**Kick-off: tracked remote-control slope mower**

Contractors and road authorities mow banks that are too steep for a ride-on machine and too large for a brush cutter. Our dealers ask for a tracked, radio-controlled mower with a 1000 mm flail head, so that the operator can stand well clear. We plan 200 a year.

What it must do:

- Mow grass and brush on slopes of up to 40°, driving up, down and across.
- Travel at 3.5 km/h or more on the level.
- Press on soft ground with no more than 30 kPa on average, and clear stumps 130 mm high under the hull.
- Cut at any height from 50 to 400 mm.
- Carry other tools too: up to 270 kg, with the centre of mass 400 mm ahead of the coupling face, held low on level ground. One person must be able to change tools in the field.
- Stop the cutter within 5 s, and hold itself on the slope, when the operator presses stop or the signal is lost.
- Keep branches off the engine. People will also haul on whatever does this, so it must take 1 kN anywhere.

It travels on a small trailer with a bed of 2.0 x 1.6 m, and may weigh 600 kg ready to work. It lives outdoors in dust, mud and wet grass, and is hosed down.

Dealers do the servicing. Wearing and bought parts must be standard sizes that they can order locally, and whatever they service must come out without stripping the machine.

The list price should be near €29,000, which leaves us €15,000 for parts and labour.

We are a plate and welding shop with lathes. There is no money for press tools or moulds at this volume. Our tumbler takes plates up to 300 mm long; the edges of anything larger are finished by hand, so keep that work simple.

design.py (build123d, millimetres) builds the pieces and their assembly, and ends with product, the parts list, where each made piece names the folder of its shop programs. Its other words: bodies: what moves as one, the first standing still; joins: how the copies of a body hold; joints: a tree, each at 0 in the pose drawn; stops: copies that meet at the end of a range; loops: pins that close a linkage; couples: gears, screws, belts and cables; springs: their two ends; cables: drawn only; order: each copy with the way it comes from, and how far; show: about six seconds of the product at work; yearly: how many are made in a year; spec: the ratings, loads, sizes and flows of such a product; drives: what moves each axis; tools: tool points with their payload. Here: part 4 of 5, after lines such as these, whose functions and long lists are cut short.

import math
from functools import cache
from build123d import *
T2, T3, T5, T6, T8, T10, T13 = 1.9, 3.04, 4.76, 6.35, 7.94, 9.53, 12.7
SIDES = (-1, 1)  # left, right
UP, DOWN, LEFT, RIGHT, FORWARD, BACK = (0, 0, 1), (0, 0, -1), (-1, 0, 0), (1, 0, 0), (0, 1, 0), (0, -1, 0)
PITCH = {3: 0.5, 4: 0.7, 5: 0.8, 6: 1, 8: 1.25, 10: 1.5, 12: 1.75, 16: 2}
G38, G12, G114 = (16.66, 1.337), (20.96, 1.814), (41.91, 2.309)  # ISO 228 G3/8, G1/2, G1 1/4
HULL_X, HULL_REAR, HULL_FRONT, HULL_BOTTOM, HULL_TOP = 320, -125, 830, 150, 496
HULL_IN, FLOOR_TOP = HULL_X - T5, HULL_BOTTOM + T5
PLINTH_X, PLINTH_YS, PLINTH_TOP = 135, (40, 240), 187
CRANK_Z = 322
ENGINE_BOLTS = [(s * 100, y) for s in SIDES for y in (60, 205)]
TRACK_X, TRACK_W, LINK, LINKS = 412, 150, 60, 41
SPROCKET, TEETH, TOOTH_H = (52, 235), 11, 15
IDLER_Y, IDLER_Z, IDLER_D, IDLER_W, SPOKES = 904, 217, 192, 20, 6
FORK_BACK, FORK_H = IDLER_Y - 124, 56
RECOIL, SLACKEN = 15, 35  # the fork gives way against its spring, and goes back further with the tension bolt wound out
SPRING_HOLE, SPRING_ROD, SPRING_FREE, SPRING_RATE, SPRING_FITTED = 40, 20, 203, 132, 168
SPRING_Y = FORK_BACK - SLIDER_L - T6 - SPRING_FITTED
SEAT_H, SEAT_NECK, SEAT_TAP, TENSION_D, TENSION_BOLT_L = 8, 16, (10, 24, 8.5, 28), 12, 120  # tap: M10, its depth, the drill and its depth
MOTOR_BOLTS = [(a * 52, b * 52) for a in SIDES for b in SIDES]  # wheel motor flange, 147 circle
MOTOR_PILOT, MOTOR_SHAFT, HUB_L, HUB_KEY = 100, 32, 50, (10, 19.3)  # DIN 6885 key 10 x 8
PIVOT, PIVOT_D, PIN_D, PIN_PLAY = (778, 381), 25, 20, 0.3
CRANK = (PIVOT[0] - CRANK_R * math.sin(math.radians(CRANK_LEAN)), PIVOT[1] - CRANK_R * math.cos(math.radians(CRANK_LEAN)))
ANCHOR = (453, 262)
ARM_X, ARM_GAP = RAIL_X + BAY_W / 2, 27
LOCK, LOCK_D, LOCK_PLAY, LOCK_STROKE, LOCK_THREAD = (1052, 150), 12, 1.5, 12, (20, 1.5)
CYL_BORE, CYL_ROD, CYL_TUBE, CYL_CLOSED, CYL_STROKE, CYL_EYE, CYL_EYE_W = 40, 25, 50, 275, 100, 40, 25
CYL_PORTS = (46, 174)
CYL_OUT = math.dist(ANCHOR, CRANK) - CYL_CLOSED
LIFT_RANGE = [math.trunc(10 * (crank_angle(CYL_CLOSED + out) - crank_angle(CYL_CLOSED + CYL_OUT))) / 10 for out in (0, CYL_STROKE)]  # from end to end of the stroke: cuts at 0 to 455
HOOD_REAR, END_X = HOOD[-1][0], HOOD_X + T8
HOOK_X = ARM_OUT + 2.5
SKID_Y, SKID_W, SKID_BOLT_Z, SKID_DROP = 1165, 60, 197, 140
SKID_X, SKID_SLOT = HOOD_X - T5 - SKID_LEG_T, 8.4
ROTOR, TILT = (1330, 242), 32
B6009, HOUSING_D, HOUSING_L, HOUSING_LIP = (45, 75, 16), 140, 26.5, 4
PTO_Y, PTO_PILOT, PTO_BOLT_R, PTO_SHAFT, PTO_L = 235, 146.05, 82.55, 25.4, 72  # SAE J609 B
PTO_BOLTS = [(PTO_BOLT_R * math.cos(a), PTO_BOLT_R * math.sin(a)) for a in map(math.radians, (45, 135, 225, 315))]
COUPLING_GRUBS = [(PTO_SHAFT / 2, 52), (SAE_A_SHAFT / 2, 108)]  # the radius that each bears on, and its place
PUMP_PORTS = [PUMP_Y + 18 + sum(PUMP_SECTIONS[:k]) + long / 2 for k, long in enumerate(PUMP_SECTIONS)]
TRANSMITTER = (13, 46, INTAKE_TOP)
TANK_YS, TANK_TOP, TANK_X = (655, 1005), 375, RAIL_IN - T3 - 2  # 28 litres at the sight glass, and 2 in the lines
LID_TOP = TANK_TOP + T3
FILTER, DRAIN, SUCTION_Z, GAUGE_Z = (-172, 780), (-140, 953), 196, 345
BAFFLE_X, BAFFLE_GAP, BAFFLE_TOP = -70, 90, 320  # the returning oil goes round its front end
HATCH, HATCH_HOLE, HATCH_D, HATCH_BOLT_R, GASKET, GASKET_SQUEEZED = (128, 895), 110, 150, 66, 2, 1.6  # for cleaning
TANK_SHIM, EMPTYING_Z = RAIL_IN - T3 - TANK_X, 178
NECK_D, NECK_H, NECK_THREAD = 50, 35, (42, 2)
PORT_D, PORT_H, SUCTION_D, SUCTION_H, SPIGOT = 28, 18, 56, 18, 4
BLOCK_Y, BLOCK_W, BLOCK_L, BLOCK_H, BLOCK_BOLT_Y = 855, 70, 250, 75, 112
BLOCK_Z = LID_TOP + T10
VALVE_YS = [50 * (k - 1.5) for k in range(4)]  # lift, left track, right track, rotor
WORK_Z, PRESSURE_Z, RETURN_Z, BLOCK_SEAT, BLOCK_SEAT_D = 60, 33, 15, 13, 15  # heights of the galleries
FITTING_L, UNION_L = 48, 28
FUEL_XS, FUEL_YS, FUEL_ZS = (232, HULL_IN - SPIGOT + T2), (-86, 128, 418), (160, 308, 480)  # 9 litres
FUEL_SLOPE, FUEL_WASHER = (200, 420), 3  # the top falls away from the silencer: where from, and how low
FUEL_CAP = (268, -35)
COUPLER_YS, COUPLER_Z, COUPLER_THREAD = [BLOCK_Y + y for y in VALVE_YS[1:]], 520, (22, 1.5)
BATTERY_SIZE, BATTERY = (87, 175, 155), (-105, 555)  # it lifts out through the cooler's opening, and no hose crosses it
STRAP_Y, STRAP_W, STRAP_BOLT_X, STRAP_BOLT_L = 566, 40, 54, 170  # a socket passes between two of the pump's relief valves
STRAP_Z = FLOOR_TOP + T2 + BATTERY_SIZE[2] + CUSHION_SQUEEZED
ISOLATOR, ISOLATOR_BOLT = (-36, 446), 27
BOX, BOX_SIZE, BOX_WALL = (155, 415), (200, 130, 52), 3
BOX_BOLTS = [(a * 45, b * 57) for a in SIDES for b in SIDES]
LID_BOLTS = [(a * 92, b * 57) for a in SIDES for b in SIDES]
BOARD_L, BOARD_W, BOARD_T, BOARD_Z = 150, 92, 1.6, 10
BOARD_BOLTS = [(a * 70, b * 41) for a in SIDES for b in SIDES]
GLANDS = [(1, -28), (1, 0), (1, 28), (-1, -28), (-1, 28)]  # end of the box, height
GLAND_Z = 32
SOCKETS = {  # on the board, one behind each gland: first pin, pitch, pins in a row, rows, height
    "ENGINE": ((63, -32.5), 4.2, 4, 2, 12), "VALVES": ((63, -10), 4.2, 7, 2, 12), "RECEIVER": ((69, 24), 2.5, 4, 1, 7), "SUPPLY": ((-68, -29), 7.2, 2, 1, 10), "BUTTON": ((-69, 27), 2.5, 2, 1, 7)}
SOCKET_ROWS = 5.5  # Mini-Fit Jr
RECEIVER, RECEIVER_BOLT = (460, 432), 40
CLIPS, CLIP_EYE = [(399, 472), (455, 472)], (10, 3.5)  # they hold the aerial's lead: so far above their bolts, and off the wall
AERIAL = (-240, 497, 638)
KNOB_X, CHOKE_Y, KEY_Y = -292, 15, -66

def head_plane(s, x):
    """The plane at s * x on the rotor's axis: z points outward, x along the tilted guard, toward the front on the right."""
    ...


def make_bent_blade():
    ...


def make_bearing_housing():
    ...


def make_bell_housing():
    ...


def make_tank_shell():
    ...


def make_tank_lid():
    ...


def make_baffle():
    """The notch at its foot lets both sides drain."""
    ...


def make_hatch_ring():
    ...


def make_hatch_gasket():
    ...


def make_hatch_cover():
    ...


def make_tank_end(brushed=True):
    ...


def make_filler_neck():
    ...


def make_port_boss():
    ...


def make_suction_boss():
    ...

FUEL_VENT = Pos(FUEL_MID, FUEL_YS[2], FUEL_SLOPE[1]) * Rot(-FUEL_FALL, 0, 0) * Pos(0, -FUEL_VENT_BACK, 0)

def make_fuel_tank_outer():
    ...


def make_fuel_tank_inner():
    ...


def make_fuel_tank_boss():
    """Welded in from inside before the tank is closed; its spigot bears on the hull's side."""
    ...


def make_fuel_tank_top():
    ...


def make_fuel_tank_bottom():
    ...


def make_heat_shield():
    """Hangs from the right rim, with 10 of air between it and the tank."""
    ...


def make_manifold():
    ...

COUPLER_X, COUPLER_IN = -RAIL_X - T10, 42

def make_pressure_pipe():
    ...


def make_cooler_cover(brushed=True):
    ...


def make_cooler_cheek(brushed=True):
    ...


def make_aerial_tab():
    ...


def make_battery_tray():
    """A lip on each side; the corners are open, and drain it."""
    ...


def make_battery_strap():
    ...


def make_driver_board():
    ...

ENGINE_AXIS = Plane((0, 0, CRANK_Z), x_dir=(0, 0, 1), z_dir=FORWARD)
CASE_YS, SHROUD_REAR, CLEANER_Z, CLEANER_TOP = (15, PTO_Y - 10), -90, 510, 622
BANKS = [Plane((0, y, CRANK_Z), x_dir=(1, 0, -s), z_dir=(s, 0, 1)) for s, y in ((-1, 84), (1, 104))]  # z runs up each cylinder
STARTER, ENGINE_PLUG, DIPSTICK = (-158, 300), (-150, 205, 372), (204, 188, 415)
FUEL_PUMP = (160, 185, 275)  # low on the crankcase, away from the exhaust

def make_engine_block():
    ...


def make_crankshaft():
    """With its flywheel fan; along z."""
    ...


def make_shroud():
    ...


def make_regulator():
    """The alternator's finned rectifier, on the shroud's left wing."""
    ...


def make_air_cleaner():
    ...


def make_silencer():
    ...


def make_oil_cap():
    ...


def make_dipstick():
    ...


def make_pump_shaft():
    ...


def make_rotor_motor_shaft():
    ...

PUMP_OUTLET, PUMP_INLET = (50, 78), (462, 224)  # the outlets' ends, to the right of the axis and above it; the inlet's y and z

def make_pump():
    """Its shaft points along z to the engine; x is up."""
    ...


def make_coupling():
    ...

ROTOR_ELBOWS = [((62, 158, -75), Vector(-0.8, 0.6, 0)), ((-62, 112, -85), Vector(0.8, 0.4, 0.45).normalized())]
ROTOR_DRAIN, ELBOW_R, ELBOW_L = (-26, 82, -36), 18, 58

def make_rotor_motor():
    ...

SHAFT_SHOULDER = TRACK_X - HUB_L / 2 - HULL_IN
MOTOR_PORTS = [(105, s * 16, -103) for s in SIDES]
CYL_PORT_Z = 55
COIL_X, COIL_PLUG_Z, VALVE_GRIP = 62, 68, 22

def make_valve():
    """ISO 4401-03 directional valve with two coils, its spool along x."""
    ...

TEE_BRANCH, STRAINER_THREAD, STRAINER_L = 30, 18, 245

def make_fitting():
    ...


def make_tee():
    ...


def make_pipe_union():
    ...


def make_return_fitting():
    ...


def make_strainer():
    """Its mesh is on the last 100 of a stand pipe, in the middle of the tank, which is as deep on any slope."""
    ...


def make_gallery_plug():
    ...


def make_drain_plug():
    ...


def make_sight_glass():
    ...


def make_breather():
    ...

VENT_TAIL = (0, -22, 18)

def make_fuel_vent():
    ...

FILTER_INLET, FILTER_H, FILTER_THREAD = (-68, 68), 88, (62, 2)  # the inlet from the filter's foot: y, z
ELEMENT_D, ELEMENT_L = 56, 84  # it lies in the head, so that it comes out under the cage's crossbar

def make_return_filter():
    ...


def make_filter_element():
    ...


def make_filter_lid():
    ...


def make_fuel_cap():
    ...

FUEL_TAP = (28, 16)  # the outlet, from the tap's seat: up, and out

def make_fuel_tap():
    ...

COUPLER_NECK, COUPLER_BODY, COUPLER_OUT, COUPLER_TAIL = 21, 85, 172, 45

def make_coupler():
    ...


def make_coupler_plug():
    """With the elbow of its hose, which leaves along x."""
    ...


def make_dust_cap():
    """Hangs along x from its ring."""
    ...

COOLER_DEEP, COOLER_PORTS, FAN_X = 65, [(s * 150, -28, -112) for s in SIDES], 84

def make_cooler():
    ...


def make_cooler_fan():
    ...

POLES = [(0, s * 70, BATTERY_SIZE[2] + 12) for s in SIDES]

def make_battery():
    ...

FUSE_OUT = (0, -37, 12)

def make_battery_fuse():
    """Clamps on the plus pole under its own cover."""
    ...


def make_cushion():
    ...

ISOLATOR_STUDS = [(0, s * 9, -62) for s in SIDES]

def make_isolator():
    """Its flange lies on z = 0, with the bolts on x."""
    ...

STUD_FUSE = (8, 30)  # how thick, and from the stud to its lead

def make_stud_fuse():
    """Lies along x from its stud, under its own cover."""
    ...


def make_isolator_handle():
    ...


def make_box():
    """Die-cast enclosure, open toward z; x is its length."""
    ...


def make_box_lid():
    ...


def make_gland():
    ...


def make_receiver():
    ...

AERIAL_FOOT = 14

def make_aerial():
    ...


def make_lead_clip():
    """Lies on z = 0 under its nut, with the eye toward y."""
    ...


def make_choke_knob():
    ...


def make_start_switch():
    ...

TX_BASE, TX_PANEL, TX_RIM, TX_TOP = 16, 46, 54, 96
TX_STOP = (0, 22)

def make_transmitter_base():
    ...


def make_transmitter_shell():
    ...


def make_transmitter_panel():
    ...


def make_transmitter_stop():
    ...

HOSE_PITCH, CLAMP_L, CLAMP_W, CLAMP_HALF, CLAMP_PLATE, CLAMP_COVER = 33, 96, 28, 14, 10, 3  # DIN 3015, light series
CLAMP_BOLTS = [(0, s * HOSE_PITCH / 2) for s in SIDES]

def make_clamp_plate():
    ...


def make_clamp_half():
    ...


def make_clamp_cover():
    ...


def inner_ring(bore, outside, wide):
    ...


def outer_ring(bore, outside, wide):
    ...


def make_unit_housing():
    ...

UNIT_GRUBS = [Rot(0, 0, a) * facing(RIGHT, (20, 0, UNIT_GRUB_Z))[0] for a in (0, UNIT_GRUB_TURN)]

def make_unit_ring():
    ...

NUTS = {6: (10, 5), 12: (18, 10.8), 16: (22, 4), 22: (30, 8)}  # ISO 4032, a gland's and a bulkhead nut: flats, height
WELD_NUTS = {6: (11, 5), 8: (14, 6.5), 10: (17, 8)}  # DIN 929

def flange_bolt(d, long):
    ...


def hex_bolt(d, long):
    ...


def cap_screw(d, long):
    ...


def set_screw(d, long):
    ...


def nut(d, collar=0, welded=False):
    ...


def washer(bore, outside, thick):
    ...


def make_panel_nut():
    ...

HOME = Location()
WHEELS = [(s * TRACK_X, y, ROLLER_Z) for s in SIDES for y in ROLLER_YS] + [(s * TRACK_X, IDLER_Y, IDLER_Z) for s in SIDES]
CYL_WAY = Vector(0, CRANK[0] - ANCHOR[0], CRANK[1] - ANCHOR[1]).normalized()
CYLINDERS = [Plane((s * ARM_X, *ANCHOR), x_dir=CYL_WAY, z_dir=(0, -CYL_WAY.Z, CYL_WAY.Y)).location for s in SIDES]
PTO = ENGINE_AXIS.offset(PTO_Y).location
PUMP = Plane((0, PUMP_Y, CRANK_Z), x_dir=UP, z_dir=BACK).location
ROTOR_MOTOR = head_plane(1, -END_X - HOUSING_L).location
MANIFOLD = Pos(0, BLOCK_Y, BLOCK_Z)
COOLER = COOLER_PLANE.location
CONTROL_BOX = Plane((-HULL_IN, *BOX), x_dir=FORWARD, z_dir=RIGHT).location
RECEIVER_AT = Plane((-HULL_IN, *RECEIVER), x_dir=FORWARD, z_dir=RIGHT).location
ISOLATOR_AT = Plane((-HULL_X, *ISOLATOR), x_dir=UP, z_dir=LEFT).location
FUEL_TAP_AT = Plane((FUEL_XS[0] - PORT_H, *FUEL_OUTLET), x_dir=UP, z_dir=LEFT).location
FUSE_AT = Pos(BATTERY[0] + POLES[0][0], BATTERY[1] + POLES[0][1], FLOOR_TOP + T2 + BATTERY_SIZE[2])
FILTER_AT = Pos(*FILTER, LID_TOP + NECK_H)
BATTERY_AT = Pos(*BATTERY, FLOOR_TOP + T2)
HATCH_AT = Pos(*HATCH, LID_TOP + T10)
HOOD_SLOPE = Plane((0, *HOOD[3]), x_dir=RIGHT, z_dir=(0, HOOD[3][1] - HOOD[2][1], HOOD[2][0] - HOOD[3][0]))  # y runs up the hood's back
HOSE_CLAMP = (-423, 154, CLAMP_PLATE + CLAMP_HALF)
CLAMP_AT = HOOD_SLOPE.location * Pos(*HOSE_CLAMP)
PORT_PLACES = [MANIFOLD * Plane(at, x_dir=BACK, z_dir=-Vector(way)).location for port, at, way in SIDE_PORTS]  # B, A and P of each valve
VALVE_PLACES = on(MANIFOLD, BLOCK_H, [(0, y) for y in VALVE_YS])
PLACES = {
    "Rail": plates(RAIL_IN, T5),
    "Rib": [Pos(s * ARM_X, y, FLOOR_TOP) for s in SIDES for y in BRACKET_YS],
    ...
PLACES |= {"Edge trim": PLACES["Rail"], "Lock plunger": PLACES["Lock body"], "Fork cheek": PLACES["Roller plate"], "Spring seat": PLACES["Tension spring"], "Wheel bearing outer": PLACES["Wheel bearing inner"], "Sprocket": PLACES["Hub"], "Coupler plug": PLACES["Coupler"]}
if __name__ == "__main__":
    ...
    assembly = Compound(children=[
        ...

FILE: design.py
        *[at * make_bent_blade() for at in PLACES["Bent blade"]],  # Bent blade
        *[at * hex_bolt(12, 50) for at in PLACES["Blade bolt"]],  # Blade bolt
        *[at * nut(12, 3.6) for at in PLACES["Blade nut"]],  # Blade nut
        head_plane(-1, END_X).location * make_bearing_housing(),  # Bearing housing-1
        *[at * cap_screw(10, 35) for at in PLACES["Housing screw"]],  # Housing screw
        head_plane(-1, END_X + HOUSING_LIP).location * inner_ring(*B6009),  # Rotor bearing inner-1
        head_plane(-1, END_X + HOUSING_LIP).location * outer_ring(*B6009),  # Rotor bearing outer-1
        head_plane(1, END_X).location * make_unit_housing(),  # Flange unit-1
        head_plane(1, END_X).location * make_unit_ring(),  # Flange unit ring-1
        *[at * set_screw(6, 5) for at in PLACES["Flange unit grub"]],  # Flange unit grub
        *[at * flange_bolt(10, 35) for at in PLACES["Flange unit bolt"]],  # Flange unit bolt
        ROTOR_MOTOR * make_rotor_motor(),  # Rotor motor-1
        ROTOR_MOTOR * make_rotor_motor_shaft(),  # Rotor motor shaft-1
        *[at * cap_screw(10, 30) for at in PLACES["Rotor motor screw"]],  # Rotor motor screw
        HOME * make_engine_block(),  # Engine block-1
        ENGINE_AXIS.location * make_crankshaft(),  # Crankshaft-1
        HOME * make_shroud(),  # Engine shroud-1
        HOME * make_regulator(),  # Regulator-1
        HOME * make_air_cleaner(),  # Air cleaner-1
        HOME * make_silencer(),  # Silencer-1
        BANKS[1].location * Pos(-14, 18, 266) * make_oil_cap(),  # Engine oil cap-1
        Location(DIPSTICK) * make_dipstick(),  # Dipstick-1
        *[at * flange_bolt(10, 25) for at in PLACES["Engine bolt"]],  # Engine bolt
        PTO * make_coupling(),  # Coupling-1
        *[at * set_screw(8, 12) for at in PLACES["Coupling grub"]],  # Coupling grub
        PTO * make_bell_housing(),  # Bell housing-1
        *[at * cap_screw(10, 30) for at in PLACES["Bell housing screw"]],  # Bell housing screw
        PUMP * make_pump(),  # Pump-1
        PUMP * make_pump_shaft(),  # Pump shaft-1
        *[at * cap_screw(10, 30) for at in PLACES["Pump screw"]],  # Pump screw
        HOME * make_tank_shell(),  # Tank shell-1
        Location((0, 0, TANK_TOP)) * make_tank_lid(),  # Tank lid-1
        *[at * make_tank_end() for at in PLACES["Tank end"]],  # Tank end
        Location((BAFFLE_X, 0, 0)) * make_baffle(),  # Baffle-1
        Location((*HATCH, LID_TOP)) * make_hatch_ring(),  # Hatch ring-1
        HATCH_AT * make_hatch_gasket(),  # Hatch gasket-1
        HATCH_AT * Pos(0, 0, GASKET_SQUEEZED) * make_hatch_cover(),  # Hatch cover-1
        *[at * flange_bolt(6, 14) for at in PLACES["Hatch bolt"]],  # Hatch bolt
        *[at * make_breather() for at in PLACES["Breather"]],  # Breather
        *[at * washer(8.4, 24, TANK_SHIM) for at in PLACES["Tank shim"]],  # Tank shim
        *[at * flange_bolt(8, 20) for at in PLACES["Tank bolt"]],  # Tank bolt
        *[at * make_filler_neck() for at in PLACES["Filler neck"]],  # Filler neck
        *[at * make_port_boss() for at in PLACES["Port boss"]],  # Port boss
        Location((0, TANK_YS[0], SUCTION_Z), (90, 0, 0)) * make_suction_boss(),  # Suction boss-1
        Location((0, TANK_YS[0] - SUCTION_H, SUCTION_Z), (90, 0, 0)) * make_strainer(),  # Strainer-1
        Location((0, TANK_YS[1] + PORT_H, GAUGE_Z), (-90, 0, 0)) * make_sight_glass(),  # Sight glass-1
        Location((0, TANK_YS[1] + PORT_H, EMPTYING_Z), (-90, 0, 0)) * make_drain_plug(),  # Drain plug-1
        FILTER_AT * make_return_filter(),  # Return filter-1
        FILTER_AT * Pos(0, 0, FILTER_H - ELEMENT_L) * make_filter_element(),  # Filter element-1
        FILTER_AT * Pos(0, 0, FILTER_H) * make_filter_lid(),  # Filter lid-1
        Location((FUEL_XS[0], 0, 0)) * make_fuel_tank_inner(),  # Fuel tank inner side-1
        Location((FUEL_XS[1] - T2, 0, 0)) * make_fuel_tank_outer(),  # Fuel tank outer side-1
        HOME * make_fuel_tank_top(),  # Fuel tank top-1
        HOME * make_fuel_tank_bottom(),  # Fuel tank bottom-1
        *[at * make_fuel_tank_boss() for at in PLACES["Fuel tank boss"]],  # Fuel tank boss
        Location((*FUEL_CAP, FUEL_ZS[2] + NECK_H)) * make_fuel_cap(),  # Fuel cap-1
        FUEL_TAP_AT * make_fuel_tap(),  # Fuel tap-1
        FUEL_VENT * Pos(0, 0, PORT_H) * make_fuel_vent(),  # Fuel vent-1
        HOME * make_heat_shield(),  # Heat shield-1
        *[at * nut(6, welded=True) for at in PLACES["Shield nut"]],  # Shield nut
        *[at * flange_bolt(6, 12) for at in PLACES["Shield bolt"]],  # Shield bolt
        *[at * washer(9, 28, FUEL_WASHER) for at in PLACES["Fuel tank washer"]],  # Fuel tank washer
        *[at * flange_bolt(8, 16) for at in PLACES["Fuel tank bolt"]],  # Fuel tank bolt
        MANIFOLD * make_manifold(),  # Manifold-1
        *[at * cap_screw(8, 70) for at in PLACES["Manifold screw"]],  # Manifold screw
        VALVE_PLACES[0] * make_valve(),  # Lift valve-1
        *[at * make_valve() for at in PLACES["Valve"]],  # Valve
        VALVE_PLACES[3] * make_valve(),  # Rotor valve-1
        *[at * cap_screw(5, 30) for at in PLACES["Valve screw"]],  # Valve screw
        *[at * make_tee() for at in PLACES["Tee"]],  # Tee
        *[at * make_fitting() for at in PLACES["Fitting"]],  # Fitting
        PORT_PLACES[9] * make_pipe_union(),  # Pipe union-1
        Location((0, COUPLER_YS[-1], 0)) * make_pressure_pipe(),  # Pressure pipe-1
        MANIFOLD * Location((0, -BLOCK_L / 2, RETURN_Z), (90, 0, 0)) * make_return_fitting(),  # Return fitting-1
        MANIFOLD * Location((0, BLOCK_L / 2, RETURN_Z), (-90, 0, 0)) * make_gallery_plug(),  # Gallery plug-1
        *[at * make_coupler() for at in PLACES["Coupler"]],  # Coupler
        *[at * nut(22) for at in PLACES["Coupler nut"]],  # Coupler nut
        *[at * make_coupler_plug() for at in PLACES["Coupler plug"]],  # Coupler plug
        Plane((COUPLER_X - COUPLER_BODY - 43, COUPLER_YS[0], COUPLER_Z), x_dir=DOWN, z_dir=LEFT).location * make_dust_cap(),  # Dust cap-1
        HOOD_SLOPE.location * Pos(*HOSE_CLAMP[:2]) * make_clamp_plate(),  # Clamp plate-1
        *[at * make_clamp_half() for at in PLACES["Hose clamp"]],  # Hose clamp
        CLAMP_AT * Pos(0, 0, CLAMP_HALF) * make_clamp_cover(),  # Clamp cover-1
        *[at * flange_bolt(6, 40) for at in PLACES["Clamp bolt"]],  # Clamp bolt
        HOME * make_cooler_cover(),  # Cooler cover-1
        *[at * make_cooler_cheek() for at in PLACES["Cooler cheek"]],  # Cooler cheek
        *[at * flange_bolt(8, 16) for at in PLACES["Cheek bolt"]],  # Cheek bolt
        *[at * nut(6, welded=True) for at in PLACES["Cooler nut"]],  # Cooler nut
        COOLER * make_cooler(),  # Cooler-1
        *[at * make_cooler_fan() for at in PLACES["Cooler fan"]],  # Cooler fan
        *[at * flange_bolt(6, 12) for at in PLACES["Cooler bolt"]],  # Cooler bolt
        Location((*BATTERY, FLOOR_TOP)) * make_battery_tray(),  # Battery tray-1
        BATTERY_AT * make_battery(),  # Battery-1
        FUSE_AT * make_battery_fuse(),  # Battery fuse-1
        Location((BATTERY[0], STRAP_Y, STRAP_Z)) * make_battery_strap(),  # Battery strap-1
        Location((BATTERY[0], STRAP_Y, STRAP_Z)) * make_cushion(),  # Cushion-1
        *[at * hex_bolt(6, STRAP_BOLT_L) for at in PLACES["Strap bolt"]],  # Strap bolt
        *[at * nut(6, welded=True) for at in PLACES["Strap nut"]],  # Strap nut
        ISOLATOR_AT * make_isolator(),  # Isolator-1
        ISOLATOR_AT * make_isolator_handle(),  # Isolator handle-1
        *[at * flange_bolt(6, 20) for at in PLACES["Isolator bolt"]],  # Isolator bolt
        *[at * nut(6, 2) for at in PLACES["Isolator nut"]],  # Isolator nut
        *[at * make_stud_fuse() for at in PLACES["Stud fuse"]],  # Stud fuse
        CONTROL_BOX * make_box(),  # Control box-1
        CONTROL_BOX * Pos(0, 0, BOX_SIZE[2]) * make_box_lid(),  # Control box lid-1
        CONTROL_BOX * Pos(0, 0, BOARD_Z) * make_driver_board(),  # Driver board-1
        *[at * cap_screw(3, 8) for at in PLACES["Board screw"]],  # Board screw
        *[at * cap_screw(4, 16) for at in PLACES["Lid screw"]],  # Lid screw
        *[at * make_gland() for at in PLACES["Gland"]],  # Gland
        *[at * nut(16) for at in PLACES["Gland nut"]],  # Gland nut
        *[at * flange_bolt(6, 16) for at in PLACES["Box bolt"]],  # Box bolt
        RECEIVER_AT * make_receiver(),  # Receiver-1
        *[at * flange_bolt(6, 16) for at in PLACES["Receiver bolt"]],  # Receiver bolt
        Location(AERIAL) * make_aerial_tab(),  # Aerial tab-1
        Location(AERIAL) * make_aerial(),  # Aerial-1
        *[at * make_lead_clip() for at in PLACES["Lead clip"]],  # Lead clip
        *[at * flange_bolt(6, 16) for at in PLACES["Clip bolt"]],  # Clip bolt
        *[at * nut(6, 2) for at in PLACES["Clip nut"]],  # Clip nut
        Location((KNOB_X, CHOKE_Y, HULL_TOP)) * make_choke_knob(),  # Choke knob-1
        Location((KNOB_X, KEY_Y, HULL_TOP)) * make_start_switch(),  # Start switch-1
        *[at * make_panel_nut() for at in PLACES["Panel nut"]],  # Panel nut
        Location(TRANSMITTER) * make_transmitter_base(),  # Transmitter base-1
        Location(TRANSMITTER) * make_transmitter_shell(),  # Transmitter shell-1
        Location(TRANSMITTER) * Pos(0, 0, TX_PANEL - 2) * make_transmitter_panel(),  # Transmitter panel-1
        Location(TRANSMITTER) * Pos(*TX_STOP, TX_PANEL) * make_transmitter_stop(),  # Transmitter stop-1
    ])


def spot(place, *at):
    return tuple((place * Pos(*at)).position)


def way_of(place, *way):
    return tuple(Vector(spot(place, *way)) - place.position)


def port(place, at, way=UP):
    """Where a hose or cable leaves a piece, and which way."""
    return Vector(spot(place, *at)), Vector(way_of(place, *way))


def pump_port(k):
    return port(HOME, (PUMP_OUTLET[0], PUMP_PORTS[k], CRANK_Z + PUMP_OUTLET[1]), RIGHT)


def cylinder_port(hand, k):
    return port(CYLINDERS[hand], (CYL_PORTS[k], 0, CYL_PORT_Z))


def travel_port(hand, k):
    return port(PLACES["Travel motor"][hand], MOTOR_PORTS[k], RIGHT)


def coupler_port(k):
    return port(PLACES["Coupler"][k], (0, 0, -COUPLER_IN), DOWN)


def tool_port(k):
    return port(PLACES["Coupler"][k], (COUPLER_TAIL, 0, COUPLER_OUT), RIGHT)


def rotor_port(k):
    corner, way = ROTOR_ELBOWS[k]
    return port(ROTOR_MOTOR, Vector(corner) + way * ELBOW_L, way)


def stud_port(k):
    """Where a starter lead hangs from the kth stud of the isolator, under its fuse."""
    x, y, z = ISOLATOR_STUDS[k]
    return port(ISOLATOR_AT, (x - 5, y, z + STUD_FUSE[0] + 4.5), LEFT)


def fuse_port(k):
    return port(PLACES["Stud fuse"][k], (STUD_FUSE[1], SIDES[k] * 8, STUD_FUSE[0] / 2), (0, SIDES[k], 0))


def on_hood(x, k):
    return spot(HOOD_SLOPE.location, x, HOSE_CLAMP[1] + (k - 1) * HOSE_PITCH, HOSE_CLAMP[2])


def terminal(k, aside=0):
    """Where the cable's jacket ends, inside the kth gland."""
    end, y = GLANDS[k]
    return port(CONTROL_BOX, (end * JACKET_END, y + aside, GLAND_Z), (end, 0, 0))


def cores(k, first_pin, pitch, pins, rows, high):
    """The cores that fan out of the kth cable and go down into its socket."""
    (x, y), start = first_pin, (terminal(k)[0], -terminal(k)[1])
    return [cable(CORE_D, HOSE, start, 3, [], GLAND_Z - top, port(CONTROL_BOX, (x + row * SOCKET_ROWS, y + pin * pitch, top)))
            for top in [BOARD_Z + BOARD_T + high] for row in range(rows) for pin in range(pins)]


def cable(d, finish, start, lead, corners, tail, end, ends_on="hull", carried=1):
    """Runs straight from corner to corner, with bends of just over 3 d. The last corners are carried by the body that it ends on."""
    path = [start[0], *([start[0] + start[1] * lead] if lead else []), *map(Vector, corners), *([end[0] + end[1] * tail] if tail else []), end[0]]
    ways = [(b - a).normalized() for a, b in zip(path, path[1:])]
    through = [["hull", path[0], ways[0]]]
    for k, (corner, before, after) in enumerate(zip(path[1:], ways, ways[1:]), 1):
        back = BEND * d * math.tan(math.radians(before.get_angle(after)) / 2)
        body = ends_on if k >= len(path) - 1 - carried else "hull"
        through += [[body, corner - before * back, before], [body, corner + after * back, after]][:1 + (back > 0.01)]
    through += [[ends_on, path[-1], ways[-1]]]
    return {"d": d, "finish": finish, "through": [[body, [round(v, 2) for v in at], [round(v, 4) for v in way]] for body, at, way in through]}


HOSE, WRAP, RED_LEAD, BEND = "black rubber", "#36373b rubber", "#c4202c rubber", 3.15
JACKET_END, CORE_D = BOARD_L / 2 + 15, 2
LOOM_FORK = (0, BLOCK_Y + VALVE_YS[0] - 45, BLOCK_Z + BLOCK_H + 55)

# Supply: the 12 V 20 Ah battery feeds everything through its 175 A fuse and the isolator, whose stud also takes a jump lead. The engine's
# 20 A alternator charges it on the battery's side of the isolator, so that it can't keep the board alive once the isolator is off.
#   Starter rail, 12 V 150 A: 25 mm2 leads, battery - isolator - starter, and engine block - battery.
#   Control rail, 12 V 21 A at most and 15 A in work: 4 mm2 leads to the driver board, which has a 25 A fuse and makes 5 V for its controller.
#   This lead and the charge lead each start at a 30 A fuse on the isolator's stud.
#   Stop rail, 12 V: behind the board's 30 A stop relay, which the receiver's stop contact holds in. The transmitter's stop button,
#   a lost signal or the isolator drops it: all coils and the fuel tap go dead, the ignition is earthed, the brakes go on.
# Loads, each on a low-side MOSFET with a flywheel diode: eight valve coils, 2 A each and four at a time (valve loom); two cooler fans,
#   4 A each (valve loom, and their own leads from there); starter solenoid 3 A, throttle actuator 1 A, fuel tap 0.5 A (engine loom).
# Inputs: receiver, 0.2 A, serial line and stop contact (receiver lead); oil pressure switch and engine speed (engine loom); start button
#   (its lead); the stop rail's voltage and the track coils' current (on the board).
# The travel motors' spring brakes and the rotor's brake valve are let off by the oil of their own lines. There are no encoders.
# Pressure hoses are high-flex SAE 100R17, which bends to R 50 in DN10 and R 38 in DN6.
CABLES = [
    # Suction, 1.5 m/s
    cable(42, HOSE, port(HOME, (0, TANK_YS[0] - SUCTION_H - FITTING_L, SUCTION_Z), BACK), 32, [], 32, port(HOME, (0, *PUMP_INLET), FORWARD)),
    # Pump to the lift valve
    cable(16, HOSE, pump_port(3), 74, [], 54, port(PORT_PLACES[2], (0, 0, FITTING_L))),
    # Pump to the left track valve
    cable(16, HOSE, pump_port(2), 94, [], 72, port(PORT_PLACES[5], (0, 0, FITTING_L))),
    # Pump to the right track valve
    cable(16, HOSE, pump_port(1), 41, [(148, 709, 471)], 47, port(PORT_PLACES[8], (0, 0, FITTING_L))),
    # Pump to the rotor valve
    cable(16, HOSE, pump_port(0), 40, [(176, 728, 442)], 49, port(PORT_PLACES[11], (0, 0, FITTING_L))),
    # Lift: piston sides
    cable(12, HOSE, port(PORT_PLACES[0], (0, 0, FITTING_L)), 22, [(-127, 747, 436), (-175, 665, 407), (-199, 623, 392), (-247, 536, 360)], 28, cylinder_port(0, 0), ends_on="left barrel"),
    cable(12, HOSE, port(PORT_PLACES[0], (TEE_BRANCH, 0, 32), RIGHT), 50, [(85, 700, 440), (80, 600, 362), (85, 501, 362)], 45, cylinder_port(1, 0), ends_on="right barrel"),
    # Lift: rod sides
    cable(12, HOSE, port(PORT_PLACES[1], (0, 0, FITTING_L)), 39, [(122, 700, 447), (108, 629, 445), (108, 629, 362)], 45, cylinder_port(1, 1), ends_on="right barrel"),
    cable(12, HOSE, port(PORT_PLACES[1], (TEE_BRANCH, 0, 32), RIGHT), 26, [(17, 702, 457), (-31, 690, 458), (-152, 699, 405), (-210, 643, 387)], 19, cylinder_port(0, 1), ends_on="left barrel"),
    # Left travel motor
    cable(16, HOSE, port(PORT_PLACES[3], (0, 0, FITTING_L)), 44, [(-137, 793, 399), (-139, 756, 389), (-181, 587, 388), (-192, 517, 372), (-204, 383, 311)], 49, travel_port(0, 1)),
    cable(16, HOSE, port(PORT_PLACES[4], (0, 0, FITTING_L)), 40, [(139, 776, 472), (43, 557, 466), (-30, 432, 405), (-173, 288, 295)], 32, travel_port(0, 0)),
    # Right travel motor
    cable(16, HOSE, port(PORT_PLACES[6], (0, 0, FITTING_L)), 32, [(-145, 823, 447), (-95, 740, 418), (-12, 604, 422), (56, 488, 424), (114, 403, 349)], 99, travel_port(1, 0)),
    cable(16, HOSE, port(PORT_PLACES[7], (0, 0, FITTING_L)), 36, [(175, 741, 469), (194, 475, 369), (204, 316, 308)], 11, travel_port(1, 1)),
    # The rotor's return, from its coupler
    cable(16, HOSE, port(PORT_PLACES[10], (0, 0, FITTING_L)), 60, [(143, 930, 560), (0, 880, 560), (-90, 830, 560)], 50, coupler_port(0)),
    # Case drain to the tank
    cable(12, HOSE, coupler_port(2), 33, [], 45, port(PLACES["Fitting"][-1], (0, 0, FITTING_L))),
    # Return, through the cooler and the filter
    cable(22, HOSE, port(MANIFOLD, (0, -BLOCK_L / 2 - FITTING_L, RETURN_Z), BACK), 70, [], 70, port(COOLER, COOLER_PORTS[1], FORWARD)),
    cable(22, HOSE, port(COOLER, COOLER_PORTS[0], FORWARD), 40, [], 40, port(FILTER_AT, (0, *FILTER_INLET), BACK)),
    # Tool hoses in spiral wrap: pressure, case drain, return. The thin drain has the front coupler, where the raised hood leaves least room; the first hangs under the others
    cable(18, WRAP, tool_port(1), 120, [(-320, 1045, 385), on_hood(-325, 0), on_hood(HOSE_CLAMP[0], 0), on_hood(-520, 0)], 64, rotor_port(0), ends_on="lift", carried=4),
    cable(14, WRAP, tool_port(2), 70, [(-310, 1035, 415), on_hood(-303, 1), on_hood(HOSE_CLAMP[0], 1), on_hood(-600, 1)], 70, port(ROTOR_MOTOR, ROTOR_DRAIN, FORWARD), ends_on="lift", carried=4),
    cable(18, WRAP, tool_port(0), 100, [(-280, 1020, 420), on_hood(-272, 2), on_hood(HOSE_CLAMP[0], 2), on_hood(-600, 2)], 60, rotor_port(1), ends_on="lift", carried=4),
    # Fuel, and the tank's two vents to the air cleaner
    cable(9, HOSE, port(FUEL_TAP_AT, (FUEL_TAP[0], 0, FUEL_TAP[1]), RIGHT), 35, [], 32, port(HOME, (FUEL_PUMP[0], FUEL_PUMP[1] + 22, FUEL_PUMP[2]), FORWARD)),
    cable(6, HOSE, port(FUEL_VENT * Pos(0, 0, PORT_H), VENT_TAIL, BACK), 26, [(250, 225, 481), (223, 193, 502), (193, 158, 526)], 10, port(HOME, (126, 105, 555), RIGHT)),
    cable(6, HOSE, port(Pos(*FUEL_CAP, FUEL_ZS[2] + NECK_H), (-39, 0, 8), LEFT), 12, [(163, 49, 558), (153, 65, 565)], 12, port(HOME, (125, 90, 575), RIGHT)),
    # Battery fuse to the isolator, isolator to the starter, battery minus to the engine
    cable(9, RED_LEAD, port(FUSE_AT, FUSE_OUT, BACK), 30, [(-180, 367, 324), (-240, 341, 317), (-267, -55, 317)], 69, stud_port(0)),
    cable(9, RED_LEAD, stud_port(1), 100, [(-240, 255, 325)], 50, port(HOME, (STARTER[0] - 8, 205, STARTER[1] + 8), FORWARD)),
    cable(9, HOSE, port(BATTERY_AT, POLES[1]), 37, [(-116, 562, 345), (-127, 489, 325), (-120, 381, 285)], 36, port(HOME, (-112, CASE_YS[1], 260), FORWARD)),
    # Supply of the driver board: plus from the fuse on the isolator, minus from the engine
    cable(4, RED_LEAD, terminal(3, 2), 55, [], 20, fuse_port(1)),
    cable(4, HOSE, terminal(3, -2), 47, [(-230, 15, 350), (-190, 30, 345)], 20, port(HOME, (-137, 30, 335), LEFT)),
    # Charge lead, to the fuse on the battery's side of the isolator
    cable(4, RED_LEAD, port(HOME, (ENGINE_PLUG[0] - 14, ENGINE_PLUG[1] - 15, ENGINE_PLUG[2]), LEFT), 50, [(-222, 20, 375), (-235, -65, 385)], 22, fuse_port(0)),
    # Start button
    cable(5, HOSE, terminal(4), 49, [(-300, -10, 405), (-292, -66, 405)], 35, port(HOME, (KNOB_X, KEY_Y, HULL_TOP - T5 - 22), DOWN)),
    # Receiver
    cable(6, HOSE, terminal(2), 45, [], 20, port(RECEIVER_AT, (-71, 0, 18), LEFT)),
    # Aerial, through its two clips
    cable(3, HOSE, port(RECEIVER_AT, (-65, 20, 18), LEFT), 14, [spot(PLACES["Lead clip"][0], -18, *CLIP_EYE), spot(PLACES["Lead clip"][1], 25, *CLIP_EYE)], 145, port(Pos(AERIAL), (0, 0, -AERIAL_FOOT), DOWN)),
    # Engine loom: starter solenoid, ignition stop, throttle, speed, oil pressure
    cable(8, HOSE, terminal(0), 70, [], 81, port(HOME, ENGINE_PLUG, FORWARD)),
    # Valve loom
    cable(9, HOSE, terminal(1), 52, [(-220, 355, 392), (-133, 411, 401), (-52, 466, 422), (-10, 610, 490)], 50, port(HOME, LOOM_FORK, BACK)),
    # Cooler fans
    *[cable(5, HOSE, port(HOME, LOOM_FORK, BACK), 12, [], 65, port(fan, (0, 30, -37), FORWARD)) for fan in PLACES["Cooler fan"]],
    # Fuel tap
    cable(5, HOSE, port(HOME, ENGINE_PLUG, FORWARD), 25, [(-175, 266, 328), (-150, 275, 182), (100, 270, 175)], 30, port(FUEL_TAP_AT, (0, 0, 38))),
    # Choke
    cable(5, HOSE, port(HOME, (KNOB_X, CHOKE_Y, HULL_TOP - T5 - 22), DOWN), 8, [(-260, 12, 428), (-232, -30, 454)], 9, port(HOME, (-215, -57, 486), DOWN)),
    # Inside the control box
    *[core for k, socket in enumerate(SOCKETS.values()) for core in cores(k, *socket)],
    # From the valve loom to each coil's plug
    *[cable(4, HOSE, port(HOME, LOOM_FORK, FORWARD), BLOCK_Y + y - LOOM_FORK[1], [], 0, port(MANIFOLD, (s * (COIL_X - 14), y, LOOM_FORK[2] - BLOCK_Z))) for y in VALVE_YS for s in SIDES],
]

# The product

def each(name, *numbers):
    """The names of a piece's copies: all, or those with the given numbers."""
    return [f"{name}-{k}" for k in numbers or range(1, len(PLACES.get(name, [HOME])) + 1)]


def every(*names):
    return [copy for name in names for copy in each(name)]


def thread(male, d, start, end, pitch=None):
    d, pitch = d if isinstance(d, tuple) else (d, pitch or PITCH[d])
    return {"male": male, "d": d, "pitch": pitch, "from": list(start), "to": list(end)}


def tapped(d, spots, z0, z1, place=HOME):
    return [thread(False, d, spot(place, *at, z0), spot(place, *at, z1)) for at in spots]


def made(folder, material="mild steel S235", finish=None, **more):
    return {"folder": folder, "material": material, "finish": finish or PAINT, **more}


def bought(name, material, finish, grams, threads=(), **more):
    return {"bought": name, "material": material, "finish": finish, "grams": grams, **({"threads": list(threads)} if threads else {}), **more}


def screw_in(name, size, grams, material="steel", finish="zinc steel", long=10):
    return bought(name, material, finish, grams, [thread(True, size, (0, 0, 0), (0, 0, -long))])


def flanged(d, long):
    return screw_in(f"hex flange bolt M{d} x {long}, class 8.8, zinc plated, with a thread-locking patch, DIN 6921", d, round(0.006 * d * d * long + 0.015 * d ** 3, 1), "steel, class 8.8", long=long)


def valve(spool):
    return bought(f"proportional hydraulic valve 4/3, ISO 4401-03, open centre, {spool}, with O-rings, two coils 12 V 24 W", "cast iron", "#8c8f94 paint", 1950)


def weld_nut(d):
    return bought(f"hexagon weld nut M{d}, DIN 929, unplated", "mild steel S235", PAINT, round(0.012 * d ** 3, 1), tapped(d, [(0, 0)], 0, WELD_NUTS[d][1]))


PAINT, ZINC, BLACK, RED, ORANGE = "#1f232d paint", "zinc steel", "#2e2e31 plastic", "#c4202c plastic", "#f28c1e plastic"
S355, C45, CRMO, CASE = "structural steel S355", "steel C45", "alloy steel 42CrMo4", "case-hardening steel 16MnCr5"
ENGINE = "V-twin petrol engine 740 cc, 19.2 kW at 3600 rpm, electric start with relay, 12 V 20 A alternator with its own fused charge lead, throttle actuator, fuel pump, oil pressure switch, speed pick-up, shielded silencer, fan guard, 25.4 mm keyed shaft"
PUMP_UNIT = "hydraulic gear pump, four sections 11 + 4 + 4 + 1 cc, 72 l/min, 160 bar relief valves, SAE A flange, with hose ends"
TRAVEL_MOTOR = "hydraulic orbital wheel motor 125 cc, 160 bar, taper roller bearings, spring brake, counterbalance valve, 32 mm keyed shaft"
GEAR_MOTOR = "hydraulic gear motor 10 cc, 160 bar, 3600 rpm, with a 100 bar brake and anti-cavitation valve, SAE A flange, 11-tooth splined shaft, with hose elbows"
CYLINDER = "double-acting hydraulic lift cylinder, bore 40, rod 25, stroke 100, 180 bar, counterbalance valves in its ports, 20 mm eyes with dry bushes, with hose ends"
FLANGE_UNIT = "square four-bolt flange ball bearing, 30 mm bore, lip seals with slingers, greased, 4500 rpm"
WHEEL_BEARING = "deep groove ball bearing 6204-2RS, 20 x 47 x 14"
ROTOR_BEARING = "deep groove ball bearing 6009-2RS, 45 x 75 x 16"
COUPLER = "hydraulic quick coupler ISO 7241-A 1/2 inch, bulkhead socket and plug with elbow, 250 bar"

FILTER_UNIT = "tank-top return filter housing 80 l/min with bypass and a sealed screw lid"
COOLER_UNIT = "air-blast oil cooler 80 l/min and 130 W/K, with two fans 12 V 48 W and thermostat"
ISOLATOR_UNIT = "emergency battery isolator switch 12 V 250 A, red T-handle with detent"
BOX_UNIT = "die-cast aluminium enclosure 200 x 130 x 56, IP66, with lid gasket"
RADIO = "hand-held radio transmitter 2.4 GHz, 300 m, IP65, two joysticks, stop button, own battery"
PLUNGER_UNIT = "index plunger M20 x 1.5, sprung 12 mm pin, 12 mm stroke, with a rest position that holds it out"
FUEL_TAP_UNIT = "fuel tap G3/8 with strainer and 12 V 6 W shut-off solenoid"

PIECES = {
    **{name: made(name.lower().replace(" ", "_")) for name in (
        "Floor", "Plinth", "Nose", "Rear frame", "Top bar", "Coupler plate", "Anchor boss", "Pad", "Rear panel", "Weight",
        "Hoop", "Left cage rail", "Right cage rail", "Cage rear bar", "Cage front bar", "Cage leg", "Cage foot", "Crossbar",
        "Guide tube", "Slider", "Slider cap", "Fork back", "Fork cheek", "Fork rib",
        "Hood", "End plate", "Slot cover", "Head beam", "Hook guide", "Skid shim", "Wrap disc", "Balance weight",
        "Tank shell", "Tank lid", "Tank end", "Filler neck", "Port boss", "Suction boss", "Baffle", "Hatch ring", "Hatch cover",
        "Fuel tank inner side", "Fuel tank outer side", "Fuel tank top", "Fuel tank bottom", "Cooler cover", "Cooler cheek", "Aerial tab", "Battery tray", "Battery strap")},
    **{name: made(name.lower().replace(" ", "_"), S355) for name in (
        "Left side", "Right side", "Rail", "Rib", "Cross member", "Tail rib", "Pivot seat", "Front bracket", "Tail bracket", "Roller plate", "Motor guard", "Bearing guard", "Skid leg", "Skid",
        "Hub", "Arm plate", "Pivot boss", "Hitch plate", "Hitch bar", "Hook", "Rotor tube", "Drive stub", "End stub", "Lug", "Bearing housing")},
    "Rear bracket": made("rear_bracket", S355, threads=[thread(False, TENSION_D, (0, -T13 / 2, IDLER_Z), (0, T13 / 2, IDLER_Z))]),
    "Spring seat": made("spring_seat", C45, ZINC),
    "Roller": made("roller", C45),
    "Idler": made("idler", "ductile iron"),
    "Axle": made("axle", C45, ZINC),
    "Spacer": made("spacer", C45, ZINC),
    "Sprocket": made("sprocket", "wear steel 450 HB"),
    "Hub washer": made("hub_washer", finish=ZINC),
    "Pivot pin": made("pivot_pin", CASE, ZINC),
    "Anchor pin": made("anchor_pin", CASE, ZINC),
    "Rod pin": made("rod_pin", CASE, ZINC),
    "Keeper": made("keeper", finish=ZINC),
    "Drive collar": made("drive_collar", CRMO, "blackened steel"),
    "Blade bush": made("blade_bush", CASE, "blackened steel"),
    "Straight blade": made("straight_blade", CRMO, "blackened steel"),
    "Bent blade": made("bent_blade", CRMO, "blackened steel"),
    "Bell housing": made("bell_housing", "aluminium A356", "aluminium"),
    "Manifold": made("manifold", "aluminium 6061-T6", "aluminium"),
    "Pressure pipe": made("pressure_pipe", finish=ZINC),
    "Heat shield": made("heat_shield", finish=ZINC),
    "Hatch gasket": made("hatch_gasket", "rubber NBR", "black rubber"),
    "Driver board": made("driver_board", "FR4", "green plastic"),
    "Fuel tank boss": made("fuel_tank_boss"),

    "Track": bought("rubber track 150 x 60 x 41, endless steel cord belt with forged cores", "rubber", "#48494d rubber", 12000),
    "Tension spring": bought(f"compression die spring ISO 10243, extra heavy, {SPRING_HOLE} x {SPRING_ROD}, free length {SPRING_FREE} mm, {SPRING_RATE} N/mm", "spring steel", "#d9b326 paint", 930),
    "Wheel bearing inner": bought(WHEEL_BEARING, "bearing steel 100Cr6", "bright steel", 35),
    "Wheel bearing outer": bought(WHEEL_BEARING, "bearing steel 100Cr6", "bright steel", 71),
    "Travel motor": bought(TRAVEL_MOTOR, "cast iron", "black paint", 9500, tapped(12, MOTOR_BOLTS, 0, -16)),
    "Travel shaft": bought(TRAVEL_MOTOR, "steel", "bright steel", 2300, tapped(12, [(0, 0)], SHAFT_SHOULDER + HUB_L - 2, SHAFT_SHOULDER + HUB_L - 30)),
    "Pivot bush": bought("flanged composite bush 25 x 28 x 21.5, flange 35, steel-backed bronze", "phosphor bronze", "bronze", 24),
    "Grease nipple": screw_in("straight cone-head grease fitting M6", 6, 3, long=5.5),
    "Cylinder barrel": bought(CYLINDER, "steel", "black paint", 2050),
    "Cylinder rod": bought(CYLINDER, "steel, hard chromed", "chrome", 1250),
    "Lock body": screw_in(PLUNGER_UNIT, LOCK_THREAD, 70, long=T13),  # a fine thread that is only loaded across; thread-locked
    "Lock plunger": bought(PLUNGER_UNIT, "steel, hardened", "blackened steel", 60),
    "Rotor bearing inner": bought(ROTOR_BEARING, "bearing steel 100Cr6", "bright steel", 90),
    "Rotor bearing outer": bought(ROTOR_BEARING, "bearing steel 100Cr6", "bright steel", 155),
    "Flange unit": bought(FLANGE_UNIT, "cast iron", "black paint", 960),
    "Flange unit ring": bought(FLANGE_UNIT, "bearing steel 100Cr6", "bright steel", 140, [seat for at in UNIT_GRUBS for seat in tapped(6, [(0, 0)], 0, -5, at)]),
    "Rotor motor": bought(GEAR_MOTOR, "cast iron", "#3a3b3e paint", 3600),
    "Rotor motor shaft": bought(GEAR_MOTOR, "steel", "bright steel", 320),
    "Engine block": bought(ENGINE, "aluminium A380", "aluminium", 30000, tapped(10, ENGINE_BOLTS, PLINTH_TOP, PLINTH_TOP + 25) + tapped(10, PTO_BOLTS, 0, -24, PTO)),
    "Crankshaft": bought(ENGINE, "steel", "#3c3c3f paint", 13000),
    "Engine shroud": bought(ENGINE, "PA6-GF30", BLACK, 1500),
    "Regulator": bought(ENGINE, "aluminium A380", "aluminium", 200),
    "Air cleaner": bought(ENGINE, "PA6-GF30", "#37373a plastic", 1400),
    "Silencer": bought(ENGINE, "stainless steel 304", "#dfe2e6 paint", 4000),
    "Engine oil cap": bought(ENGINE, "PA6", ORANGE, 20),
    "Dipstick": bought(ENGINE, "PA6", ORANGE, 30),
    "Coupling": bought("jaw coupling size 28, 95 N m, bores 25.4 and 19.05 with keyways", "steel", "blackened steel", 1100, [thread(False, 8, (0, r, z), (0, 27, z)) for r, z in COUPLING_GRUBS]),
    "Pump": bought(PUMP_UNIT, "aluminium", "aluminium", 8500),
    "Pump shaft": bought(PUMP_UNIT, "steel", "bright steel", 320),
    "Strainer": screw_in("suction strainer G1 1/4, 100 mesh, 90 l/min, on a stand pipe, with bonded seal and hose end DN32", G114, 620, long=STRAINER_THREAD),
    "Drain plug": screw_in("screw plug G3/8 with bonded seal", G38, 35),
    "Sight glass": screw_in("oil sight glass G3/8 with seal", G38, 30, "brass", "brass"),
    "Return filter": bought(FILTER_UNIT, "aluminium", "aluminium", 620, [thread(True, NECK_THREAD, (0, 0, 0), (0, 0, -15)), *tapped(FILTER_THREAD, [(0, 0)], FILTER_H, FILTER_H - 12)]),
    "Filter lid": screw_in(FILTER_UNIT, FILTER_THREAD, 70, "PA6-GF30", RED, 8),
    "Filter element": bought(f"return filter element {ELEMENT_D} x {ELEMENT_L}, 25 micron glass fibre", "steel", ZINC, 110),
    "Breather": screw_in("tank breather G3/8, 10 micron, with a float valve that shuts under oil", G38, 45, "PA6", "black plastic"),
    "Fuel vent": screw_in("roll-over vent valve G3/8 for petrol, with a hose tail", G38, 55, "brass", "brass"),
    "Fuel cap": screw_in("vented fuel cap M42 x 2 with gasket and roll-over valve", NECK_THREAD, 80, "PA6", "black plastic", 15),
    "Fuel tap": screw_in(FUEL_TAP_UNIT, G38, 110, "brass", "brass"),
    "Lift valve": valve("spool for 4 l/min"), "Valve": valve("spool for 15 l/min"), "Rotor valve": valve("spool for 60 l/min"),  # each meters its own pump section over the whole stroke
    "Pipe union": screw_in("cutting-ring tube fitting 15 L, G3/8 with soft seal, ISO 8434-1, 315 bar", G38, 85),
    "Tee": screw_in("hydraulic tee G3/8 with soft seal and two hose ends DN6, 315 bar", G38, 120),
    "Fitting": screw_in("hydraulic adaptor G3/8 with soft seal and hose end DN10, 315 bar", G38, 105),
    "Return fitting": screw_in("hydraulic adaptor G1/2 with soft seal and hose end DN16, 250 bar", G12, 160),
    "Gallery plug": screw_in("screw plug G1/2 with bonded seal", G12, 60),
    "Coupler": screw_in(COUPLER, COUPLER_THREAD, 430, long=COUPLER_NECK),
    "Coupler nut": bought("bulkhead lock nut M22 x 1.5", "steel", ZINC, 25, tapped(COUPLER_THREAD, [(0, 0)], 0, NUTS[22][1])),
    "Coupler plug": bought(COUPLER, "steel", ZINC, 330),
    "Dust cap": bought("dust cap with tether ring for a 1/2 inch quick coupler", "rubber", "#a82430 rubber", 15),
    "Clamp plate": bought("weld plate for a three-hose clamp, DIN 3015, unplated", "mild steel S235", PAINT, 205, tapped(6, CLAMP_BOLTS, 0, CLAMP_PLATE)),
    "Clamp cover": bought("cover plate for a three-hose clamp, DIN 3015", "steel", ZINC, 35),
    "Hose clamp": bought("clamp half for three hoses 18, 14 and 18 mm, DIN 3015, polypropylene", "PP", "#3f7b55 plastic", 20),
    "Cooler": bought(COOLER_UNIT, "aluminium", "#3a3d44 paint", 4800),
    "Cooler fan": bought(COOLER_UNIT, "PA6-GF30", "black plastic", 800),
    "Battery": bought("AGM lead-acid starter battery 12 V 20 Ah, 310 A cold cranking, 175 x 87 x 155", "PP", "black plastic", 6800),
    "Battery fuse": bought("battery pole clamp with a 175 A fuse and cover", "PA6-GF30", RED, 110),
    "Stud fuse": bought("stud clamp with a 30 A fuse and cover", "PA6-GF30", RED, 20),
    "Cushion": bought("self-adhesive sponge rubber strip 40 x 6", "foam", "black rubber", 4),
    "Edge trim": bought("rubber edge trim for 5 mm plate", "rubber", "black rubber", 30),
    "Isolator": bought(ISOLATOR_UNIT, "PA6-GF30", "black plastic", 180),
    "Isolator handle": bought(ISOLATOR_UNIT, "PA6-GF30", RED, 30),
    "Control box": bought(BOX_UNIT, "aluminium A380", "grey paint", 540, tapped(6, BOX_BOLTS, 0, 12.5) + tapped(4, LID_BOLTS, BOX_SIZE[2], BOX_SIZE[2] - 14) + tapped(3, BOARD_BOLTS, BOARD_Z, BOARD_Z - 8)),
    "Control box lid": bought(BOX_UNIT, "aluminium A380", "grey paint", 270),
    "Gland": screw_in("cable gland M16 x 1.5, cable 5 to 9 mm, nylon, IP68", (16, 1.5), 9, "PA6", "black plastic", 7),  # the supply's gland has a two-hole insert
    "Gland nut": bought("gland lock nut M16 x 1.5", "brass", "nickel", 6, tapped((16, 1.5), [(0, 0)], 0, NUTS[16][1])),
    "Receiver": bought("radio receiver 2.4 GHz, 12 V 2 W, IP67, serial output and stop contact, SMA socket, brass inserts", "PA6-GF30", "black plastic", 380, tapped(6, [(-RECEIVER_BOLT, 0), (RECEIVER_BOLT, 0)], 0, 13)),
    "Aerial": screw_in("flexible whip aerial 2.4 GHz, IP67, M12 x 1, with coaxial lead", (12, 1), 35, "TPU", "black plastic", AERIAL_FOOT),
    "Lead clip": bought("P-clip for a 3 mm lead, M6", "PA6", "black plastic", 1),
    "Choke knob": screw_in("choke pull knob with Bowden cable, M12 x 1", (12, 1), 90, "PA6", "black plastic", T5 + 22),
    "Start switch": screw_in("sealed start push button 12 V 5 A, M12 x 1", (12, 1), 30, "PA6", "black plastic", T5 + 22),
    "Panel nut": bought("panel nut M12 x 1", "brass", "nickel", 2, tapped((12, 1), [(0, 0)], 0, 3)),
    "Transmitter base": bought(RADIO, "PA6-GF30", "black plastic", 650),
    "Transmitter shell": bought(RADIO, "PA6-GF30", ORANGE, 450),
    "Transmitter panel": bought(RADIO, "PA6-GF30", "#44464b plastic", 250),
    "Transmitter stop": bought(RADIO, "PA6-GF30", RED, 20),

    "Rail nut": weld_nut(8), "Cage nut": weld_nut(8), "Keeper nut": weld_nut(8), "Cooler nut": weld_nut(6), "Strap nut": weld_nut(6), "Shield nut": weld_nut(6), "Weight nut": weld_nut(10), "End plate nut": weld_nut(10),
    "Tank shim": bought("large washer M8, 8.4 x 24 x 2, ISO 7093", "steel", ZINC, 6), "Fuel tank washer": bought("extra large washer M8, 9 x 28 x 3, ISO 7094", "steel", ZINC, 13),
    "Panel bolt": flanged(6, 12), "Cooler bolt": flanged(6, 12), "Box bolt": flanged(6, 16), "Receiver bolt": flanged(6, 16), "Isolator bolt": flanged(6, 20), "Clamp bolt": flanged(6, 40),
    "Shield bolt": flanged(6, 12), "Hatch bolt": flanged(6, 14), "Clip bolt": flanged(6, 16), "Strap bolt": screw_in(f"hexagon bolt M6 x {STRAP_BOLT_L}, class 8.8, zinc plated, thread-locked, DIN 933", 6, 33, "steel, class 8.8", long=STRAP_BOLT_L),
    "Skid bolt": flanged(8, 30), "Guard bolt": flanged(8, 12), "Fuel tank bolt": flanged(8, 16), "Keeper bolt": flanged(8, 20), "Tank bolt": flanged(8, 20), "Cheek bolt": flanged(8, 16), "Cage bolt": flanged(8, 20), "Cage front bolt": flanged(8, 30),
    "Cage rear bolt": flanged(10, 25), "Engine bolt": flanged(10, 25), "Flange unit bolt": flanged(10, 35), "Spring bolt": flanged(10, 20), "Weight bolt": flanged(10, 90),
    "Travel motor bolt": flanged(12, 20), "Axle bolt": flanged(12, 25), "Hub bolt": flanged(12, 25),
    **{name: {"bought": size} for name, size in {  # those without a lock nut are fitted with thread locker
        "Tension bolt": f"ISO4017 M{TENSION_D}x{TENSION_BOLT_L}", "Tension nut": f"ISO4032 M{TENSION_D}", "Blade bolt": "ISO4017 M12x50", "Blade nut": "ISO7040 M12",
        "Housing screw": "ISO4762 M10x35", "Rotor motor screw": "ISO4762 M10x30", "Bell housing screw": "ISO4762 M10x30", "Pump screw": "ISO4762 M10x30", "Manifold screw": "ISO4762 M8x70",
        "Valve screw": "ISO4762 M5x30", "Board screw": "ISO4762 M3x8", "Lid screw": "ISO4762 M4x16", "Isolator nut": "ISO7040 M6", "Clip nut": "ISO7040 M6",
        "Coupling grub": "ISO4026 M8x12", "Flange unit grub": "ISO4026 M6x5"}.items()},
}

HANDS = {1: "left", 2: "right"}
BLADES = every("Straight blade", "Bent blade")
BLADE_PIVOTS = [tuple(at.position) for at in PLACES["Straight blade"] + PLACES["Bent blade"]]


def pair(name, k):
    """The two copies that belong to the kth wheel, station or side."""
    return each(name, 2 * k - 1, 2 * k)


BODIES = {
    "hull": ["Floor-1"],
    "crank": every("Crankshaft", "Coupling", "Coupling grub", "Pump shaft"),
    "lift": every("Arm plate", "Pivot boss", "Pivot bush", "Hitch plate", "Hitch bar", "Rod pin", "Hood", "End plate", "Head beam", "Hook", "Hook guide", "Skid shim", "Skid bolt", "Lock body", "Slot cover", "End plate nut", "Motor guard", "Bearing guard", "Guard bolt", "Bearing housing",
                  "Housing screw", "Rotor bearing outer", "Flange unit", "Flange unit bolt", "Rotor motor", "Rotor motor screw", "Clamp plate", "Hose clamp", "Clamp cover", "Clamp bolt") + pair("Pad", 2) + pair("Keeper", 3) + pair("Keeper bolt", 3) + pair("Keeper nut", 3),
    "rotor": every("Rotor tube", "Drive stub", "End stub", "Drive collar", "Wrap disc", "Balance weight", "Lug", "Blade bush", "Blade bolt", "Blade nut", "Rotor bearing inner", "Flange unit ring", "Flange unit grub", "Rotor motor shaft"),
    "isolator handle": ["Isolator handle-1"],
    **{f"roller {k}": [f"Roller-{k}", *pair("Wheel bearing outer", k)] for k in range(1, 9)},
    **{blade.lower(): [blade] for blade in BLADES},
}
JOINTS = [
    {"name": "engine", "type": "hinge", "on": "hull", "moves": "crank", "at": (0, PTO_Y, CRANK_Z), "axis": FORWARD},
    {"name": "lift", "type": "hinge", "on": "hull", "moves": "lift", "at": (0, *PIVOT), "axis": RIGHT, "range": LIFT_RANGE},
    {"name": "rotor", "type": "hinge", "on": "lift", "moves": "rotor", "at": (0, *ROTOR), "axis": RIGHT},
    {"name": "isolator", "type": "hinge", "on": "hull", "moves": "isolator handle", "at": (-HULL_X, *ISOLATOR), "axis": LEFT, "range": [0, 90], "holds_by": ["Isolator-1", "Isolator handle-1"]},
    *[{"name": f"roller {k}", "type": "hinge", "on": "hull", "moves": f"roller {k}", "at": WHEELS[k - 1], "axis": LEFT} for k in range(1, 9)],
    *[{"name": blade.lower(), "type": "hinge", "on": "rotor", "moves": blade.lower(), "at": at, "axis": RIGHT, "slack": True, "holds_by": "load"} for blade, at in zip(BLADES, BLADE_PIVOTS)],
]
STOPS, LOOPS, COUPLES, SPRINGS = [], [], [], []
# At 3600 rpm and 160 bar, with 95% of the flow and 85 to 90% of the torque; peaks at 175 bar, where the relief valves pass the whole flow.
# Rotor: 37.6 l/min, 3570 rpm; its brake valve gives 16 N m, which stops its 0.17 kg m2 in 4 s. Lift: 3.4 l/min, 4.4 s a stroke.
# Tracks: 13.7 l/min, 102 rpm, 4 km/h; 40 degrees with the flail head ask 205 N m, and with the rotor at its rating 49 N m of the engine.
# The engine doesn't carry all four sections at 160 bar at once: when its speed falls, the controller slows the tracks.
DRIVES = [
    {"joint": "engine", "by": ["Engine block-1", "Crankshaft-1"], "rated": 51, "peak": 55, "speed": 21600},
    {"joint": "lift", "by": ["Cylinder barrel-1", "Cylinder rod-1"], "rated": 4100, "peak": 4500, "speed": 11, "brake": True},
    {"joint": "rotor", "by": ["Rotor motor-1", "Rotor motor shaft-1"], "rated": 22, "peak": 24, "speed": 21400, "brake": True},
]
for k, hand in HANDS.items():
    x = SIDES[k - 1] * TRACK_X
    BODIES |= {
        f"{hand} sprocket": [f"{name}-{k}" for name in ("Travel shaft", "Hub", "Sprocket", "Hub washer", "Hub bolt")],
        f"{hand} fork": [f"Fork back-{k}", f"Slider-{k}", f"Slider cap-{k}", f"Axle-{8 + k}", *each("Fork rib", 3 * k - 2, 3 * k - 1, 3 * k), *[copy for name in ("Wheel bearing inner", "Spacer", "Axle bolt") for copy in pair(name, 8 + k)], *pair("Fork cheek", k)],
        f"{hand} idler": [f"Idler-{k}", *pair("Wheel bearing outer", 8 + k)],
        f"{hand} barrel": [f"Cylinder barrel-{k}"],
        f"{hand} rod": [f"Cylinder rod-{k}"],
        f"{hand} lock": [f"Lock plunger-{k}"],
        f"{hand} skid": [f"Skid leg-{k}", f"Skid-{k}"],
    }
    JOINTS += [
        {"name": f"{hand} track", "type": "hinge", "on": "hull", "moves": f"{hand} sprocket", "at": (x, *SPROCKET), "axis": LEFT},
        {"name": f"{hand} recoil", "type": "slide", "on": "hull", "moves": f"{hand} fork", "at": (x, FORK_BACK, IDLER_Z), "axis": FORWARD, "range": [-RECOIL, 0]},
        {"name": f"{hand} idler", "type": "hinge", "on": f"{hand} fork", "moves": f"{hand} idler", "at": (x, IDLER_Y, IDLER_Z), "axis": LEFT},
        {"name": f"{hand} barrel", "type": "hinge", "on": "hull", "moves": f"{hand} barrel", "at": (SIDES[k - 1] * ARM_X, *ANCHOR), "axis": RIGHT},
        {"name": f"{hand} rod", "type": "slide", "on": f"{hand} barrel", "moves": f"{hand} rod", "at": (SIDES[k - 1] * ARM_X, *CRANK), "axis": tuple(CYL_WAY), "range": [-CYL_OUT, CYL_STROKE - CYL_OUT]},
        {"name": f"{hand} lock", "type": "slide", "on": "lift", "moves": f"{hand} lock", "at": (SIDES[k - 1] * HOOK_X, *LOCK), "axis": (SIDES[k - 1], 0, 0), "range": [0, LOCK_STROKE],
         "holds_by": [f"Lock body-{k}", f"Lock plunger-{k}"]},
        {"name": f"{hand} skid", "type": "slide", "on": "lift", "moves": f"{hand} skid", "at": (SIDES[k - 1] * SKID_X, SKID_Y, SKID_BOLT_Z), "axis": DOWN, "range": [0, SKID_DROP], "holds_by": [f"Pad-{2 + k}", f"Skid leg-{k}"]},
    ]
    STOPS += [{"joint": f"{hand} recoil", "at": -RECOIL, "between": [f"Slider cap-{k}", f"Spring seat-{k}"]}, {"joint": f"{hand} recoil", "at": 0, "between": [f"Slider cap-{k}", f"Spring bolt-{k}"]}]
    STOPS += [{"joint": f"{hand} skid", "at": end, "between": [f"Skid leg-{k}", bolt]} for end, bolt in zip((0, SKID_DROP), pair("Skid bolt", k))]
    STOPS += [{"joint": f"{hand} lock", "at": end, "between": [f"Lock plunger-{k}", f"Lock body-{k}"]} for end in (0, LOCK_STROKE)]
    LOOPS += [{"between": [f"{hand} rod", "lift"], "at": (SIDES[k - 1] * ARM_X, *CRANK), "axis": RIGHT}]
    COUPLES += [{"follows": joint, "drive": f"{hand} track", "between": [wheel, f"Sprocket-{k}"], "belt": f"Track-{k}"}
                for joint, wheel in [(f"{hand} idler", f"Idler-{k}")] + [(f"roller {n}", f"Roller-{n}") for n in range(4 * k - 3, 4 * k + 1)]]
    SPRINGS += [{"copy": f"Tension spring-{k}", "from": ["hull", (x, SPRING_Y, IDLER_Z)], "to": [f"{hand} fork", (x, SPRING_Y + SPRING_FITTED, IDLER_Z)]}]
    DRIVES += [{"joint": f"{hand} track", "by": [f"Travel motor-{k}", f"Travel shaft-{k}"], "rated": 270, "peak": 295, "speed": 610, "brake": True}]
